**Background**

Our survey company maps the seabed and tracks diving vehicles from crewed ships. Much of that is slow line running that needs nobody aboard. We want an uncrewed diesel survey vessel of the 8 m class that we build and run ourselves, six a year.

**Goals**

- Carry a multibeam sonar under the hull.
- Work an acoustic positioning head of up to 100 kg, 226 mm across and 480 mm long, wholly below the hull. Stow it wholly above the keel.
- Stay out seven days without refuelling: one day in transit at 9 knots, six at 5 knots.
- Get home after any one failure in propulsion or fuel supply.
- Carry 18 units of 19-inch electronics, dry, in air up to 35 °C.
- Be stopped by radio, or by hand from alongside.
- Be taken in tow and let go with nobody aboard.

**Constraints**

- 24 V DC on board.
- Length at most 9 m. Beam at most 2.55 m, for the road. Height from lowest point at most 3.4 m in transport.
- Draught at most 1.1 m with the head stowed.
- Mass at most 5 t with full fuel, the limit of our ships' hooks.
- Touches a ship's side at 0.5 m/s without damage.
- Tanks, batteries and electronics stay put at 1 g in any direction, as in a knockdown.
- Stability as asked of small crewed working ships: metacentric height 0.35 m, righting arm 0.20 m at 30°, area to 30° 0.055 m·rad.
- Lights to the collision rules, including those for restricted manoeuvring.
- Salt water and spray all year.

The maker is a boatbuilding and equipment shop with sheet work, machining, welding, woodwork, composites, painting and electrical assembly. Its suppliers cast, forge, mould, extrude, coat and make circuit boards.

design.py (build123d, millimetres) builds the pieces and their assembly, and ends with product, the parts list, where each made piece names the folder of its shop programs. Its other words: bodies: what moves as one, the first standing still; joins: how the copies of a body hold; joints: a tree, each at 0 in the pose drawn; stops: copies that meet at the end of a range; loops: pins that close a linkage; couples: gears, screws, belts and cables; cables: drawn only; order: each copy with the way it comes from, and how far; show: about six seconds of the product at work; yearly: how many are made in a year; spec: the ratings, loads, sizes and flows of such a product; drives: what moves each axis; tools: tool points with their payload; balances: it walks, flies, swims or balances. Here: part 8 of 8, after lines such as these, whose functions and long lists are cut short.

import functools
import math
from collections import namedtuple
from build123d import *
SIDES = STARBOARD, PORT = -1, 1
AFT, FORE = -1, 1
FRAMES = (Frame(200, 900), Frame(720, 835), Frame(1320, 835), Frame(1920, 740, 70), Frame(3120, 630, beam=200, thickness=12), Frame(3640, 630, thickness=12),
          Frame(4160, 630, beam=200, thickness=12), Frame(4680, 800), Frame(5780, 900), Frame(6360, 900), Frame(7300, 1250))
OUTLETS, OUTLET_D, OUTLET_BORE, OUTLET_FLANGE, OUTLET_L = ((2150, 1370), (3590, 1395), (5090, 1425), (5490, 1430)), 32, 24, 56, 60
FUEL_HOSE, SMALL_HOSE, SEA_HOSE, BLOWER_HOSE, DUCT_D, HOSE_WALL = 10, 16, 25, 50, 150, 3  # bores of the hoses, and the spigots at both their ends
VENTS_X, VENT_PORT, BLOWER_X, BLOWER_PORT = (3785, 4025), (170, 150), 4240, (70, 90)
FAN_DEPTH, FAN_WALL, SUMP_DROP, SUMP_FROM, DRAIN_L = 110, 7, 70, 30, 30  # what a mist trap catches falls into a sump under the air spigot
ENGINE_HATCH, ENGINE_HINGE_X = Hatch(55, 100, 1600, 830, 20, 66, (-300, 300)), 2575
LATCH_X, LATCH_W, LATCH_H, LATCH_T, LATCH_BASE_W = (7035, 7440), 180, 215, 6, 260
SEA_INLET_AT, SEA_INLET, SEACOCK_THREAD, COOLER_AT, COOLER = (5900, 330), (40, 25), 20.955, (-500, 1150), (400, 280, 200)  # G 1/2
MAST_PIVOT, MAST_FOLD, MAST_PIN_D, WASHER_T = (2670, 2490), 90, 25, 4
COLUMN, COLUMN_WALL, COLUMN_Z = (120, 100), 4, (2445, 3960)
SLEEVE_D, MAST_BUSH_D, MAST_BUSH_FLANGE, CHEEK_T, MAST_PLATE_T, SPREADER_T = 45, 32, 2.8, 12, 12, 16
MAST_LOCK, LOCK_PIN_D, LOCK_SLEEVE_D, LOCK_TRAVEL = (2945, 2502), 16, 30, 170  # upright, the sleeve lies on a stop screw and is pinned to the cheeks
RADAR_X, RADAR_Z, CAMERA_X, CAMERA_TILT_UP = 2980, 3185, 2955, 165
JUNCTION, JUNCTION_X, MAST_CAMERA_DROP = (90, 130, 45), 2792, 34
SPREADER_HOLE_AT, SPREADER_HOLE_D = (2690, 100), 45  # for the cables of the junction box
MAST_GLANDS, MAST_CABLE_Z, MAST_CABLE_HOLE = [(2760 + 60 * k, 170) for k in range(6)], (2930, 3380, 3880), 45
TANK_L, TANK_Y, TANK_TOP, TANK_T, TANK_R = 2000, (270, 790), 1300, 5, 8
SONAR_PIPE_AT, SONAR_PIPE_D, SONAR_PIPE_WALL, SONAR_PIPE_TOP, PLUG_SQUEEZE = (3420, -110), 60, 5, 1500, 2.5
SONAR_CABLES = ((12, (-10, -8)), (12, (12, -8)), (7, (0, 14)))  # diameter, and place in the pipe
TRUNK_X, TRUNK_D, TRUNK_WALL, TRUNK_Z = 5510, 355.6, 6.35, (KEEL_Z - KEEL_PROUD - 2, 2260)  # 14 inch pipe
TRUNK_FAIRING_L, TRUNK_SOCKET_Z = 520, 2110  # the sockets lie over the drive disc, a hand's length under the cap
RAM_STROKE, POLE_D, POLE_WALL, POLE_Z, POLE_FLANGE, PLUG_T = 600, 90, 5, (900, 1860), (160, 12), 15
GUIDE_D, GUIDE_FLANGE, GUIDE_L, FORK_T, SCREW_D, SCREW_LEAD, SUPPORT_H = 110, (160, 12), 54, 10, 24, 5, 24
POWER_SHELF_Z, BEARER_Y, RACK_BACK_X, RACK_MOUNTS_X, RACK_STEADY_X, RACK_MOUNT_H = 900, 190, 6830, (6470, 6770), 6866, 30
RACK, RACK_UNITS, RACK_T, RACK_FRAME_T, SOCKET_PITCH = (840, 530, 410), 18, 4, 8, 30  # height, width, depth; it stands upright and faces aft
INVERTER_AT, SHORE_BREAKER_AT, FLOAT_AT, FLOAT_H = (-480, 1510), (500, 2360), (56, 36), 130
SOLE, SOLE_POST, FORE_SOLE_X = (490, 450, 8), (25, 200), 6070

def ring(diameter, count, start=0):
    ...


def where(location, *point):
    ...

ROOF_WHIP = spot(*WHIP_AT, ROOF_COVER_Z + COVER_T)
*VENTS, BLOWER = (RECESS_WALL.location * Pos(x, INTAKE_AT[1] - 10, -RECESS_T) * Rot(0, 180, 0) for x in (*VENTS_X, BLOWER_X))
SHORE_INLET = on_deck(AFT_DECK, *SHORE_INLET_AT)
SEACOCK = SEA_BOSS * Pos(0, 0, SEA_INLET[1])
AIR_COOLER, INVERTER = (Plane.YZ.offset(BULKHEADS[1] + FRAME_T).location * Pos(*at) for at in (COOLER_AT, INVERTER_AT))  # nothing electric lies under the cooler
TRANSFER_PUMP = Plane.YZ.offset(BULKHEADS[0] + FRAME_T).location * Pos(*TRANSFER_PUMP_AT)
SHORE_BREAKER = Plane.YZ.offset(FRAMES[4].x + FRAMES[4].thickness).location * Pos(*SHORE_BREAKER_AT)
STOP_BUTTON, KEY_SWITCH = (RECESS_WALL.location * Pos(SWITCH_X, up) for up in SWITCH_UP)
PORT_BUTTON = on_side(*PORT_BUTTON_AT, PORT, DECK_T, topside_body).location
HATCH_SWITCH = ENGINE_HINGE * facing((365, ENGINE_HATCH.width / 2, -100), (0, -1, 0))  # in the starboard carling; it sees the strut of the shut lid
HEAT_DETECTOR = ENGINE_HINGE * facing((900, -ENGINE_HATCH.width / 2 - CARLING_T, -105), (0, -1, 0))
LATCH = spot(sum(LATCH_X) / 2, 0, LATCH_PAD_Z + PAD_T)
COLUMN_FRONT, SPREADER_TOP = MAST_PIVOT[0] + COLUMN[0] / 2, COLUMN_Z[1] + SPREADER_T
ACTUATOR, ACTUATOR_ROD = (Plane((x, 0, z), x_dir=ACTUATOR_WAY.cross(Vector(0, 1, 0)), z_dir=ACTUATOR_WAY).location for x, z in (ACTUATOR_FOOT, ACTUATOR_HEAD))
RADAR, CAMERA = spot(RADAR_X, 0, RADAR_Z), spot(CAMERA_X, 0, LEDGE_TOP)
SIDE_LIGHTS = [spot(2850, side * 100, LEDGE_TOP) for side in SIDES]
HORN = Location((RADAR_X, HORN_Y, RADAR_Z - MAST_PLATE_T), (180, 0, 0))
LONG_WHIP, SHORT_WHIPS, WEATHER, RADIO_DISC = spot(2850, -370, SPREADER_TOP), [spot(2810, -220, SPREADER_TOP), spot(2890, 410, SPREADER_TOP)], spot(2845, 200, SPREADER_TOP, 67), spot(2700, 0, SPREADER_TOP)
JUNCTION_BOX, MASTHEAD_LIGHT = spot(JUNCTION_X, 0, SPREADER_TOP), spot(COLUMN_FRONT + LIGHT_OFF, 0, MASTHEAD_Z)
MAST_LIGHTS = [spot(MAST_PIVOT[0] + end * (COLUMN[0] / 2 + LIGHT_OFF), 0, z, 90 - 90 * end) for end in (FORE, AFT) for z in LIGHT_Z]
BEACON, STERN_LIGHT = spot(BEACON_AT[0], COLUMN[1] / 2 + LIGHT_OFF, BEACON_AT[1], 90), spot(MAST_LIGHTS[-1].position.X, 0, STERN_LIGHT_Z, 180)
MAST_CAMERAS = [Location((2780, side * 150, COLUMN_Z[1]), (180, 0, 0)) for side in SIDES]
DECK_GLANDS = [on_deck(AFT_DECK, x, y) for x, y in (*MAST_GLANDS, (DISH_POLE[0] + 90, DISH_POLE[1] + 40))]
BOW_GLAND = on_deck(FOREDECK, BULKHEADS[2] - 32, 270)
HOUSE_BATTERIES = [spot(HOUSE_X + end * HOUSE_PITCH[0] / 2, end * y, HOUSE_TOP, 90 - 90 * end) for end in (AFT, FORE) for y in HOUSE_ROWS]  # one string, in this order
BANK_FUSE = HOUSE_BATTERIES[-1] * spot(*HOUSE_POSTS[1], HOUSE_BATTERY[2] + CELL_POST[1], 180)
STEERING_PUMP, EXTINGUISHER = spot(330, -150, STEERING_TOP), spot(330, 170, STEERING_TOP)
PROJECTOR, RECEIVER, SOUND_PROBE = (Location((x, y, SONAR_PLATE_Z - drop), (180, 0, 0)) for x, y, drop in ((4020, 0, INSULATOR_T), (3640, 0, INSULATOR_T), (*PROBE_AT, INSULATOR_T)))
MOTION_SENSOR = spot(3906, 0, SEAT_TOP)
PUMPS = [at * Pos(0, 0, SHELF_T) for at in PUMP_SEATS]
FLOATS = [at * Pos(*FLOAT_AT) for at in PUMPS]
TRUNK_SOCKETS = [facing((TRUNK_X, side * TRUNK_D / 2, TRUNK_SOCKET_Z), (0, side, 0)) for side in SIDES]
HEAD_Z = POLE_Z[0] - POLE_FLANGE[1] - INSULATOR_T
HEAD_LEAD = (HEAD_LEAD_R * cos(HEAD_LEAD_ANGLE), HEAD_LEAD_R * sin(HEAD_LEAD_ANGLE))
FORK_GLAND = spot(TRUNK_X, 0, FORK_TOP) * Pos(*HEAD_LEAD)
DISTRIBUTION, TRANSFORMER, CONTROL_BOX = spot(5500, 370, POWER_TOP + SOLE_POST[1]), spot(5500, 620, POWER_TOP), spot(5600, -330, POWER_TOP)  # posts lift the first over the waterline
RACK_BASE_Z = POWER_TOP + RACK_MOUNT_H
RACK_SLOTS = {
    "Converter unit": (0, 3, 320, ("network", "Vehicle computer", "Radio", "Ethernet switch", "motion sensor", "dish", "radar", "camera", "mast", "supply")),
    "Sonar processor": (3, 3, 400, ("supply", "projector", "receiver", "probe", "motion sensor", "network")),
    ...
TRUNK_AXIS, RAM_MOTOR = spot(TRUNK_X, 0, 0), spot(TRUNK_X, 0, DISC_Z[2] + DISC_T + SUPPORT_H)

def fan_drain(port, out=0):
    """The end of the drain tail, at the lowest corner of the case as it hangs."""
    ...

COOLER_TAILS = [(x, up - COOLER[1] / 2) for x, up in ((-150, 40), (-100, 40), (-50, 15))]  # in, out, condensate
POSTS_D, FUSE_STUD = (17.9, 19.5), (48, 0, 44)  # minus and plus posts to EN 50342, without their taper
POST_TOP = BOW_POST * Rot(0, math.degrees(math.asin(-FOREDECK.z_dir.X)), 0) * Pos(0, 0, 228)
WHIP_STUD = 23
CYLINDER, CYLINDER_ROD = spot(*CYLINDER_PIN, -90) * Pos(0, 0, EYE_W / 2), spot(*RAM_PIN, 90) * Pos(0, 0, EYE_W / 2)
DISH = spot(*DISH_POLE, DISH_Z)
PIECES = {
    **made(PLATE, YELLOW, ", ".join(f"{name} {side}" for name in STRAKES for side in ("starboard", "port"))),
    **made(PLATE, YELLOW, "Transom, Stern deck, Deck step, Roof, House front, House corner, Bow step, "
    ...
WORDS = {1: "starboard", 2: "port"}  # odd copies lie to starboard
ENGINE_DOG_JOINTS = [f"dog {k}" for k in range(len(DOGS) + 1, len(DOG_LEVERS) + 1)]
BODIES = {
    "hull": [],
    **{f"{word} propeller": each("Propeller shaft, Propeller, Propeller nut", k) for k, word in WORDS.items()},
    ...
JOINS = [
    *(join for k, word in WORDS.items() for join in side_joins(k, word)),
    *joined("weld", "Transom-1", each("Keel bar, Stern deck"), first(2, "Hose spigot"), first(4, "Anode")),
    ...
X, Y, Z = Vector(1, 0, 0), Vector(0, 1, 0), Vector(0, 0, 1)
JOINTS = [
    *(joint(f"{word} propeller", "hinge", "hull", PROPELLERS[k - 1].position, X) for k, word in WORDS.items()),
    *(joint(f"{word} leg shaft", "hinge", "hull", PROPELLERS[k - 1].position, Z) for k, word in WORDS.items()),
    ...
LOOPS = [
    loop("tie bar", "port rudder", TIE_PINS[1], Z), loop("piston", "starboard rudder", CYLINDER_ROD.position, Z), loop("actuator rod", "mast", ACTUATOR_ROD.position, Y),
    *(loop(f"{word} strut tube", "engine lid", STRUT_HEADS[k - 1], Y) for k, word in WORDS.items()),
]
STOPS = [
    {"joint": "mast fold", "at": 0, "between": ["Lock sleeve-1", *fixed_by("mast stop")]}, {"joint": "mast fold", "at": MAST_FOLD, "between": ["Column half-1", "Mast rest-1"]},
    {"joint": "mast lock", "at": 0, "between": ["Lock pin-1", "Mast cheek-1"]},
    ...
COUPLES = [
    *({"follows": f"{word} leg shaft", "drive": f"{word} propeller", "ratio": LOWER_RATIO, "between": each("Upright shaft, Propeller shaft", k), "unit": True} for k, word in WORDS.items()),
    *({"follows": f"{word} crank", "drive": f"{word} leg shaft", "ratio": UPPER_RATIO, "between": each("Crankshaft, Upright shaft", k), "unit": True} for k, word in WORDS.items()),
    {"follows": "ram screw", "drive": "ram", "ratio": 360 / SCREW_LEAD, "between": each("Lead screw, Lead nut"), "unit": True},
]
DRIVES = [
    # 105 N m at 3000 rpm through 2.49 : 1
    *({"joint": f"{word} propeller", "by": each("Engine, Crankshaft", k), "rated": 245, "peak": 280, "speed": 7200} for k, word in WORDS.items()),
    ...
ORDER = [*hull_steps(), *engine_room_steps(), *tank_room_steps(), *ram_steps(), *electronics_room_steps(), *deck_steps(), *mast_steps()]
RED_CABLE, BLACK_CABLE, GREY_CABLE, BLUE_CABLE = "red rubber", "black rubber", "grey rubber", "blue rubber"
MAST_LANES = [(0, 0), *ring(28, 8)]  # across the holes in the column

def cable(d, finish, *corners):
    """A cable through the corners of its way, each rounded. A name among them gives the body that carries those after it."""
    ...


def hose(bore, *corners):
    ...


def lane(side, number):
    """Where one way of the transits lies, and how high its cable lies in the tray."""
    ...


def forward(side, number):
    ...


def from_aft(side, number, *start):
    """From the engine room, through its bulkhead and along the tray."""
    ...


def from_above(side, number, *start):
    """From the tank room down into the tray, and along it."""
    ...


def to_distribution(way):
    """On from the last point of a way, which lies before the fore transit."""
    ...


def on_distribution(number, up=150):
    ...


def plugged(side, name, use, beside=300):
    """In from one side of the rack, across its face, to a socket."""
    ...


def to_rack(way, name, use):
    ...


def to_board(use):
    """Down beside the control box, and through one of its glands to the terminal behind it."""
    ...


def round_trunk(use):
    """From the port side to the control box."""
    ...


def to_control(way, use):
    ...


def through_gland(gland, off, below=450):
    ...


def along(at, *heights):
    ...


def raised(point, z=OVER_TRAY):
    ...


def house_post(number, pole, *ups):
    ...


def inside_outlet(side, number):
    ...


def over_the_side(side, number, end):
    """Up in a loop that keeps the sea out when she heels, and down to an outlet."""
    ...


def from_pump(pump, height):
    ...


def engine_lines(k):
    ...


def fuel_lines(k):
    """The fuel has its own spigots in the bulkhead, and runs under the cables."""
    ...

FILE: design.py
def ship_lines():
    for number in range(len(HOUSE_BATTERIES) - 1):
        yield cable(16, BLACK_CABLE, *house_post(number, 1, 0, 70), *house_post(number + 1, 0, 70, 0))
    for number, terminal, finish in ((24, *house_post(0, 0, 0), BLACK_CABLE), (25, where(BANK_FUSE, *FUSE_STUD), RED_CABLE)):
        yield cable(16, finish, *to_distribution([*raised(terminal, lane(PORT, number)[1]), forward(PORT, number)[1]]))
    line, load = ([where(SHORE_BREAKER, x, y, 45) for y in (-70, -150)] for x in (20, -20))
    yield cable(20, GREY_CABLE, *along(SHORE_INLET, -65, -190), *line[::-1])
    yield cable(20, GREY_CABLE, *from_above(PORT, 9, *load), (TRANSFORMER.position.X - 125, *lane(PORT, 9)[:2]), *(where(TRANSFORMER, -125, 0, z) for z in (450, 240)))
    yield cable(10, BLACK_CABLE, *to_distribution(from_aft(PORT, 4, where(STEERING_PUMP, 0, -40, 99), where(STEERING_PUMP, 0, -40, 560), (900, 500, 1700))))
    yield cable(7, BLACK_CABLE, *to_distribution(from_above(PORT, 17, where(TRANSFER_PUMP, 0, -40, 80), where(TRANSFER_PUMP, 0, -40, 500), *raised(where(TRANSFER_PUMP, 180, -40, 500)))))
    for x, y in ((45, 72), (250, 44)):
        yield hose(6, where(STEERING_PUMP, 45, y, 70), where(STEERING_PUMP, 130, y, 70), where(STEERING_PUMP, 130, y, 240), "cylinder", where(CYLINDER, x, 0, 170), where(CYLINDER, x, 0, 31))
    yield cable(6, GREY_CABLE, *to_rack(from_aft(STARBOARD, 4, "cylinder", where(CYLINDER, 140, 0, 21), where(CYLINDER, 140, 0, 200), "hull", (640, -300, 1650), (900, -520, 1700)), "Vehicle computer", "rudder"))
    yield cable(6, GREY_CABLE, *to_rack(from_aft(STARBOARD, 8, *along(HATCH_SWITCH, -35, -150)), "Vehicle computer", "hatch"))
    for d, finish, off, number, unit in ((7, BLUE_CABLE, -4, 5, "Ethernet switch"), (8, BLACK_CABLE, 4, 6, "Converter unit")):
        down_the_pole = [where(DISH, x, y + off, z) for x, y, z in ((36, 0, -55), (66, 12, -55), (32, 12, -180), (32, 12, -480))]
        yield cable(d, finish, *to_rack(from_aft(STARBOARD, number, *down_the_pole, *through_gland(DECK_GLANDS[-1], off, 300)), unit, "dish"))
    # fire
    yield cable(7, BLACK_CABLE, *to_distribution(from_aft(PORT, 5, *along(EXTINGUISHER, 445, 600), (900, 470, 1740))))
    yield cable(7, RED_CABLE, *to_control(from_aft(PORT, 19, where(EXTINGUISHER, 20, 0, 400), where(EXTINGUISHER, 120, 0, 400), (900, 440, 1720)), "extinguisher"))
    yield cable(7, RED_CABLE, *to_control(from_aft(PORT, 20, *(where(HEAT_DETECTOR, 0, 0, 15) + X * x for x in (20, 150))), "heat"))
    # bilges and air
    yield cable(8, BLACK_CABLE, *to_distribution(from_above(PORT, 6, *along(PUMPS[2], 145, 220), *raised(where(PUMPS[2], 0, -290, 260)))))
    yield hose(OUTLET_D, *from_pump(PUMPS[2], 1060), *over_the_side(STARBOARD, 2, AFT))
    yield hose(OUTLET_D, *from_pump(PUMPS[3], 270), (6070, -420, 860), (6070, -480, 1500), *over_the_side(STARBOARD, 3, FORE))
    yield cable(8, BLACK_CABLE, *along(PUMPS[3], 145, 340), (5870, 330, 830), (5870, 330, 1560), *on_distribution(0)[::-1])
    for at, port in zip((*VENTS, BLOWER), (VENT_PORT, VENT_PORT, BLOWER_PORT)):  # the sumps drain behind the tank, to the bilge pump
        yield hose(SMALL_HOSE, *(where(at, *fan_drain(port, out)) for out in (0, 90)), *((at.position.X, -TANK_Y[1] - 45, z) for z in (1850, 850)))
    yield cable(6, GREY_CABLE, *raised(where(FLOATS[1], 0, 0, FLOAT_H), 720), *raised(where(FLOATS[0], 0, 0, FLOAT_H), 720)[::-1])  # the engine room's two lie in series
    yield cable(6, GREY_CABLE, *to_rack(from_aft(STARBOARD, 7, *along(FLOATS[0], FLOAT_H, 1150)), "Vehicle computer", "bilge 1"))
    yield cable(6, GREY_CABLE, *to_rack(from_above(STARBOARD, 20, *along(FLOATS[2], FLOAT_H, 220), *raised(where(FLOATS[2], 0, 150, 260))), "Vehicle computer", "bilge 2"))
    yield cable(6, GREY_CABLE, *along(FLOATS[3], FLOAT_H, 300), (6130, -300, 860), (6130, -300, 1600), *plugged(STARBOARD, "Vehicle computer", "bilge 3"))
    clip = FRAMES[7].x - BLOWER_HOSE / 2 - HOSE_WALL  # its open end is clipped to the floor behind the cells, and points at the bilge
    yield hose(BLOWER_HOSE, *along(BLOWER, 140, 330), (clip, -230, 1900), (clip, -230, FRAMES[7].floor - 60))
    yield cable(7, BLACK_CABLE, *to_distribution(from_above(PORT, 8, where(BLOWER, -25, -45, FAN_DEPTH), where(BLOWER, -25, -130, FAN_DEPTH + 60))))
    # survey sensors, up the sonar pipe
    for number, (use, start, x) in enumerate((("projector", where(PROJECTOR, -175, 0, 50), 3770), ("receiver", where(RECEIVER, -70, 0, 50), 3510), ("probe", where(SOUND_PROBE, 0, 20, 45), 3420))):
        pipe = Vector(SONAR_PIPE_AT) + Vector(SONAR_CABLES[number][1])
        way = ((x, 0, start.Z), (x, -250, start.Z), (3500, -250, start.Z)) if not number else ((x, start.Y - 40 * (number - 1), start.Z),)
        yield cable(SONAR_CABLES[number][0], BLACK_CABLE, *to_rack(from_above(STARBOARD, 12 + number, start, *way, *raised(pipe + Z * (start.Z - 10))), "Sonar processor", use))
    for side, number, finish, unit in ((STARBOARD, 9, GREY_CABLE, "Sonar processor"), (PORT, 18, BLACK_CABLE, "Converter unit")):
        under_sole = [where(MOTION_SENSOR, x, side * y, 100) for x, y in ((72.5, 30), (320, 30), (320, 250))]
        yield cable(8, finish, *to_rack(from_above(side, number, *under_sole[:2], *raised(under_sole[2])), unit, "motion sensor"))
    for number, switch, use in ((15, STOP_BUTTON, "stop button"), (16, KEY_SWITCH, "key switch")):
        yield cable(7, RED_CABLE, *to_control(from_above(STARBOARD, number, *along(switch, -45, -160)), use))
    # the two stop buttons lie in series
    yield cable(6, RED_CABLE, *along(PORT_BUTTON, -45, -120), (3300, 640, 2330), (3300, -450, 2330), *(where(STOP_BUTTON, 0, 6.5, z) for z in (-130, -45)))
    yield cable(6, BLACK_CABLE, *to_rack(from_above(STARBOARD, 17, *raised(where(ROOF_WHIP, 0, 0, -WHIP_STUD))), "Radio", "beacon"))

def electronics_lines():
    earth = [(RACK[1] / 2 + 5, RACK_BASE_Z + 4), (310, RACK_BASE_Z + 4), (310, POWER_SHELF_Z + 5), (BEARER_Y + 35, POWER_SHELF_Z + 5)]
    yield cable(6, "#6aa52a rubber", *((RACK_MOUNTS_X[0] + 60, y, z) for y, z in earth))
    yield cable(18, RED_CABLE, *on_distribution(1, 200), (5770, 100, 1610), where(INVERTER, 200, 60, 560), where(INVERTER, 200, 60, 180))
    yield cable(12, BLACK_CABLE, *on_distribution(4), where(TRANSFORMER, 125, 0, 450), where(TRANSFORMER, 125, 0, 240))
    yield cable(16, RED_CABLE, *on_distribution(7, 120), *plugged(PORT, "Converter unit", "supply"))
    yield cable(10, GREY_CABLE, *on_distribution(8, 230), *plugged(PORT, "Vehicle computer", "drivers"))
    for number, use in ((5, "supply"), (6, "contactor")):
        yield cable(7, RED_CABLE, *on_distribution(number, 140), *round_trunk(use))
    for name, use in (("Radio", "radio stop"), ("Vehicle computer", "watchdog")):
        yield cable(7, GREY_CABLE, *plugged(STARBOARD, name, "stop")[::-1], (5720, -280, 1520), *to_board(use))
    for k, name in enumerate(("Sonar processor", "Acoustic transceiver", "Survey computer")):
        yield cable(8, BLACK_CABLE, *(where(INVERTER, 200, 20 - 25 * k, z) for z in (180, 620 + 20 * k)), *plugged(STARBOARD, name, "supply"))
    for source, use, d, finish in (("Converter unit", "supply", 8, BLACK_CABLE), ("Ethernet switch", "network", 6, BLUE_CABLE)):
        for k, name in enumerate(name for name in RACK_SLOTS[source][3] if name in RACK_SLOTS):
            yield cable(d, finish, *plugged(PORT, source, name, 240 + 9 * k)[::-1], *plugged(PORT, name, use, 240 + 9 * k))
    bow_aerial = [where(POST_TOP, *p) for p in ((0, -24, 4), (0, -60, -30), (-20, 0, -70), (-25, 30, -120))]
    yield cable(6, BLACK_CABLE, *bow_aerial, *through_gland(BOW_GLAND, -4, 150), (6300, 320, 1900), *plugged(PORT, "Radio", "bow GNSS"))
    latch = [where(LATCH, -165, y, z) for y, z in ((LATCH_W / 2 - LATCH_T, 60), (200, 60), (200, 260))]
    yield cable(7, BLACK_CABLE, *latch, *through_gland(BOW_GLAND, 4, 130), (6300, 350, 1920), *on_distribution(9, 500)[::-1])
    # the cooler's hoses run low across to the port side
    inlet, outlet, drain = ([where(AIR_COOLER, x + off, y, COOLER[2] + z) for off, z in ((0, 30), (0, 200), (100, 430 + 30 * k))] for k, (x, y) in enumerate(COOLER_TAILS))
    yield hose(SMALL_HOSE, *along(SEACOCK, 160, 220), (inlet[-1].X, inlet[-1].Y, 880), *inlet[::-1])
    yield hose(SMALL_HOSE, *outlet, *((outlet[-1].X, y, z) for y, z in ((outlet[-1].Y, 860), (560, 860), (620, 1430))), *inside_outlet(PORT, 3))
    yield hose(SMALL_HOSE, *drain, (drain[-1].X, drain[-1].Y, 720))
    yield cable(7, BLACK_CABLE, *on_distribution(3, 250), (5740, 60, 1660), (5700, -240, 1660), *(where(AIR_COOLER, 180, COOLER[1] / 2 + up, z) for up, z in ((60, 260), (60, 150), (0, 150))))
    # ram
    head_socket, motor_socket = TRUNK_SOCKETS
    yield cable(12, BLACK_CABLE, where(RAM_MOTOR, 27, 27, 180), where(RAM_MOTOR, 80, 80, 180), where(TRUNK_AXIS, 80, 80, TRUNK_SOCKET_Z), *along(motor_socket, -70, 14))
    yield cable(12, BLACK_CABLE, *along(motor_socket, 40, 110), (5640, 300, 1880), *on_distribution(2)[::-1])
    bight = ((*HEAD_LEAD, 1945), (-40, -85, 1945), (-40, -85, 1660), (-125, 0, 1660))  # it pays out as the ram goes down
    yield cable(10, BLACK_CABLE, "ram", where(TRUNK_AXIS, *HEAD_LEAD, HEAD_Z - 42), *along(FORK_GLAND, -FORK_T), "hull",
                *(where(TRUNK_AXIS, *p) for p in (*bight, (-125, 0, 2060), (-70, -90, TRUNK_SOCKET_Z))), *along(head_socket, -70, 14))
    yield cable(10, BLACK_CABLE, *along(head_socket, 40, 110), (5700, -320, 1920), (FORE_SOLE_X, -320, 1900), *plugged(STARBOARD, "Acoustic transceiver", "head"))


def on_mast(y, z, x=0):
    return Vector(MAST_PIVOT[0] + x, y, z)


def into_column(number, hole, y):
    """From so far beside the column, in by one of its holes."""
    x, off = MAST_LANES[number]
    return [on_mast(at, MAST_CABLE_Z[hole] - off, x) for at in (y, 20 + off / 2)]


def out_of_column(number, hole, y):
    x, off = MAST_LANES[number]
    return [on_mast(at, MAST_CABLE_Z[hole] + off, x) for at in (20 + off / 2, y + off)]


def past_hinge(point, gland, off):
    """Down from a point of the mast, and in a slack loop to a gland in the deck."""
    spread = 16 * gland + off
    return [*raised(point, 2600), "hull", on_mast(225 + spread, MAST_PIVOT[1] - 30), where(DECK_GLANDS[gland], 0, 70 + spread, 85), *through_gland(DECK_GLANDS[gland], off)]


def down_the_mast(number, gland, off):
    *inside_column, outside = out_of_column(number, 0, 120)
    return [*inside_column, *past_hinge(outside, gland, off)]


def from_box(side, number):
    """From a gland in the side of the junction box, and down through the spreader."""
    gland = Vector(15 * (number % 5) - 30, 0, 20 + 12 * (number // 5))
    hole = Vector(SPREADER_HOLE_AT[0], side * SPREADER_HOLE_AT[1]) + Vector(ring(30, 11)[number])
    return [*(JUNCTION_BOX.position + gland + Y * side * y for y in (JUNCTION[1] / 2, 125)), hole + Z * (SPREADER_TOP + 35), hole + Z * (COLUMN_Z[1] - 25)]


def to_light(way, lead):
    """On down beside the column, and in to a light's base."""
    x, y, _ = way[-1]
    return [*way, (MAST_PIVOT[0] + (x - MAST_PIVOT[0]) / 2, y, lead.Z), (lead.X, y, lead.Z), lead]


def mast_lines():
    # each unit has a supply from the converter unit and a data cable to the switch
    for side, d, finish, unit, lanes, glands in ((PORT, (12, 8, 8), BLACK_CABLE, "Converter unit", (0, 1), ((0, 0), (4, -4), (4, 4))),
                                                 (STARBOARD, (7, 7, 7), BLUE_CABLE, "Ethernet switch", (2, 8), ((1, -4), (3, 4), (5, -5)))):
        box = [*from_box(PORT, 6 + side), *into_column(lanes[0], 2, 108), *down_the_mast(lanes[0], *glands[0])]
        radar = [where(RADAR, -214, 88, 195 - 6 * side), *into_column(lanes[1], 1, 110), *down_the_mast(lanes[1], *glands[1])]
        camera = [*(where(CAMERA, x, y, 28 + 6 * side) for x, y in ((-55, 30), (-130, 48))), *past_hinge(on_mast(85, 2870 + 6 * side, 35 - 5 * side), *glands[2])]
        for k, (use, way) in enumerate((("mast", box), ("radar", radar), ("camera", camera))):
            yield cable(d[k], finish, *to_rack(from_above(side, 21 + k, "mast", *way), unit, use))
    for k, (use, at, gland) in enumerate((("VHF", LONG_WHIP, (1, 4)), ("mobile", SHORT_WHIPS[0], (2, -4)), ("data", SHORT_WHIPS[1], (2, 4)), ("mast GNSS", RADIO_DISC, (3, -4)))):
        way_in = into_column(3 + k, 2, math.copysign(220, at.position.Y))
        way_in = way_in if at.position.Y else [way_in[1] - Z * 150]
        yield cable(7, BLACK_CABLE, *to_rack(from_above(STARBOARD, 24 + k, "mast", *along(at, -SPREADER_T, -50), *way_in, *down_the_mast(3 + k, *gland)), "Radio", use))
    yield cable(9, BLACK_CABLE, *to_distribution(from_above(PORT, 7, "actuator", where(ACTUATOR, -46, -18, 26), where(ACTUATOR, -46, -18, -25), "hull", (2850, 25, 2467), (3090, 25, 2471), (3130, 170, 2560),
                                                            *through_gland(DECK_GLANDS[5], 4))))
    # from the junction box
    yield cable(6, BLACK_CABLE, "mast", *from_box(PORT, 1), *(where(WEATHER, x, y, -SPREADER_T - 20) for x, y in ((-20, 140), (30, 30), (0, 0))), WEATHER.position)
    for side, at in zip(SIDES, MAST_CAMERAS):
        yield cable(6, BLACK_CABLE, "mast", *from_box(side, 0), *(where(at, x, 0, MAST_CAMERA_DROP) for x in (-75, -50)))
    for k, at in enumerate(MAST_LIGHTS, 1):
        yield cable(6, BLACK_CABLE, "mast", *to_light(from_box(STARBOARD, k), at.position + Vector(0, -33, 10)))
    for k, at in ((3, STERN_LIGHT), (9, MASTHEAD_LIGHT)):
        yield cable(6, BLACK_CABLE, "mast", *to_light(from_box(PORT, k), at.position + Vector(20, 20, 12)))
    yield cable(6, BLACK_CABLE, "mast", *from_box(PORT, 4), *(where(BEACON, 10, y, z) for y, z in ((70, 300), (70, 15), (34, 15))))
    down = lambda k, x: [*from_box(STARBOARD, 7 + k), on_mast(8 * k - 110, MAST_CABLE_Z[2] + 4, x), on_mast(-20, MAST_CABLE_Z[2] + 4, x)]
    yield cable(6, BLACK_CABLE, "mast", *down(0, 0), on_mast(-20, MAST_CABLE_Z[1], -10), on_mast(80, MAST_CABLE_Z[1], -10), on_mast(80, RADAR_Z - 56, -10), where(HORN, -130, 0, 48), where(HORN, -50, 0, 48))
    for k, (side, at) in enumerate(zip(SIDES, SIDE_LIGHTS), 1):
        yield cable(6, BLACK_CABLE, "mast", *down(k, 7 * k), *(on_mast(y, MAST_CABLE_Z[0] - 14) for y in (-20, side * 80)), where(at, 0, side * 70, 10), where(at, 0, side * 28, 10))


CABLES = [*(run for k in WORDS for run in (*engine_lines(k), *fuel_lines(k))), *ship_lines(), *electronics_lines(), *mast_lines()]


product = {
    "name": "Uncrewed survey vessel, 8 m",
    "yearly": 6,
    "pieces": PIECES,
    "bodies": BODIES,
    "joins": JOINS,
    "joints": JOINTS,
    "loops": LOOPS,
    "stops": STOPS,
    "couples": COUPLES,
    "drives": DRIVES,
    "tools": [{"on": "Pole flange-1", "at": [TRUNK_X, 0, POLE_Z[0] - POLE_FLANGE[1]], "payload_kg": 100}],
    "balances": True,
    "cables": CABLES,
    "order": ORDER,
    "show": [
        {"move": {"engine hatch": -ENGINE_HATCH.swing}, "seconds": 1},
        {"move": dict.fromkeys(ENGINE_DOG_JOINTS, -90), "seconds": 0.4},
        {"move": {"starboard propeller": 720, "port propeller": 720, "rudder": 30, "camera pan": 100, "camera tilt": 20, "ram": 380}, "seconds": 1.5},
        {"move": {"starboard propeller": 1440, "port propeller": 1440, "rudder": -30, "camera pan": -100, "camera tilt": -20}, "seconds": 1.5},
        {"move": {"starboard propeller": 1800, "port propeller": 1800, "rudder": 0, "camera pan": 0, "camera tilt": 0, "ram": 0}, "seconds": 1},
        {"move": {"mast lock": LOCK_TRAVEL}, "seconds": 0.3},
        {"move": {"mast fold": MAST_FOLD}, "seconds": 1.2},
        {"move": {"mast fold": 0}, "seconds": 1},
        {"move": {"mast lock": 0}, "seconds": 0.3},
    ],
    "spec": {"grams": 3500000, "volts": 24, "size": [7800, 2210, None]},
}
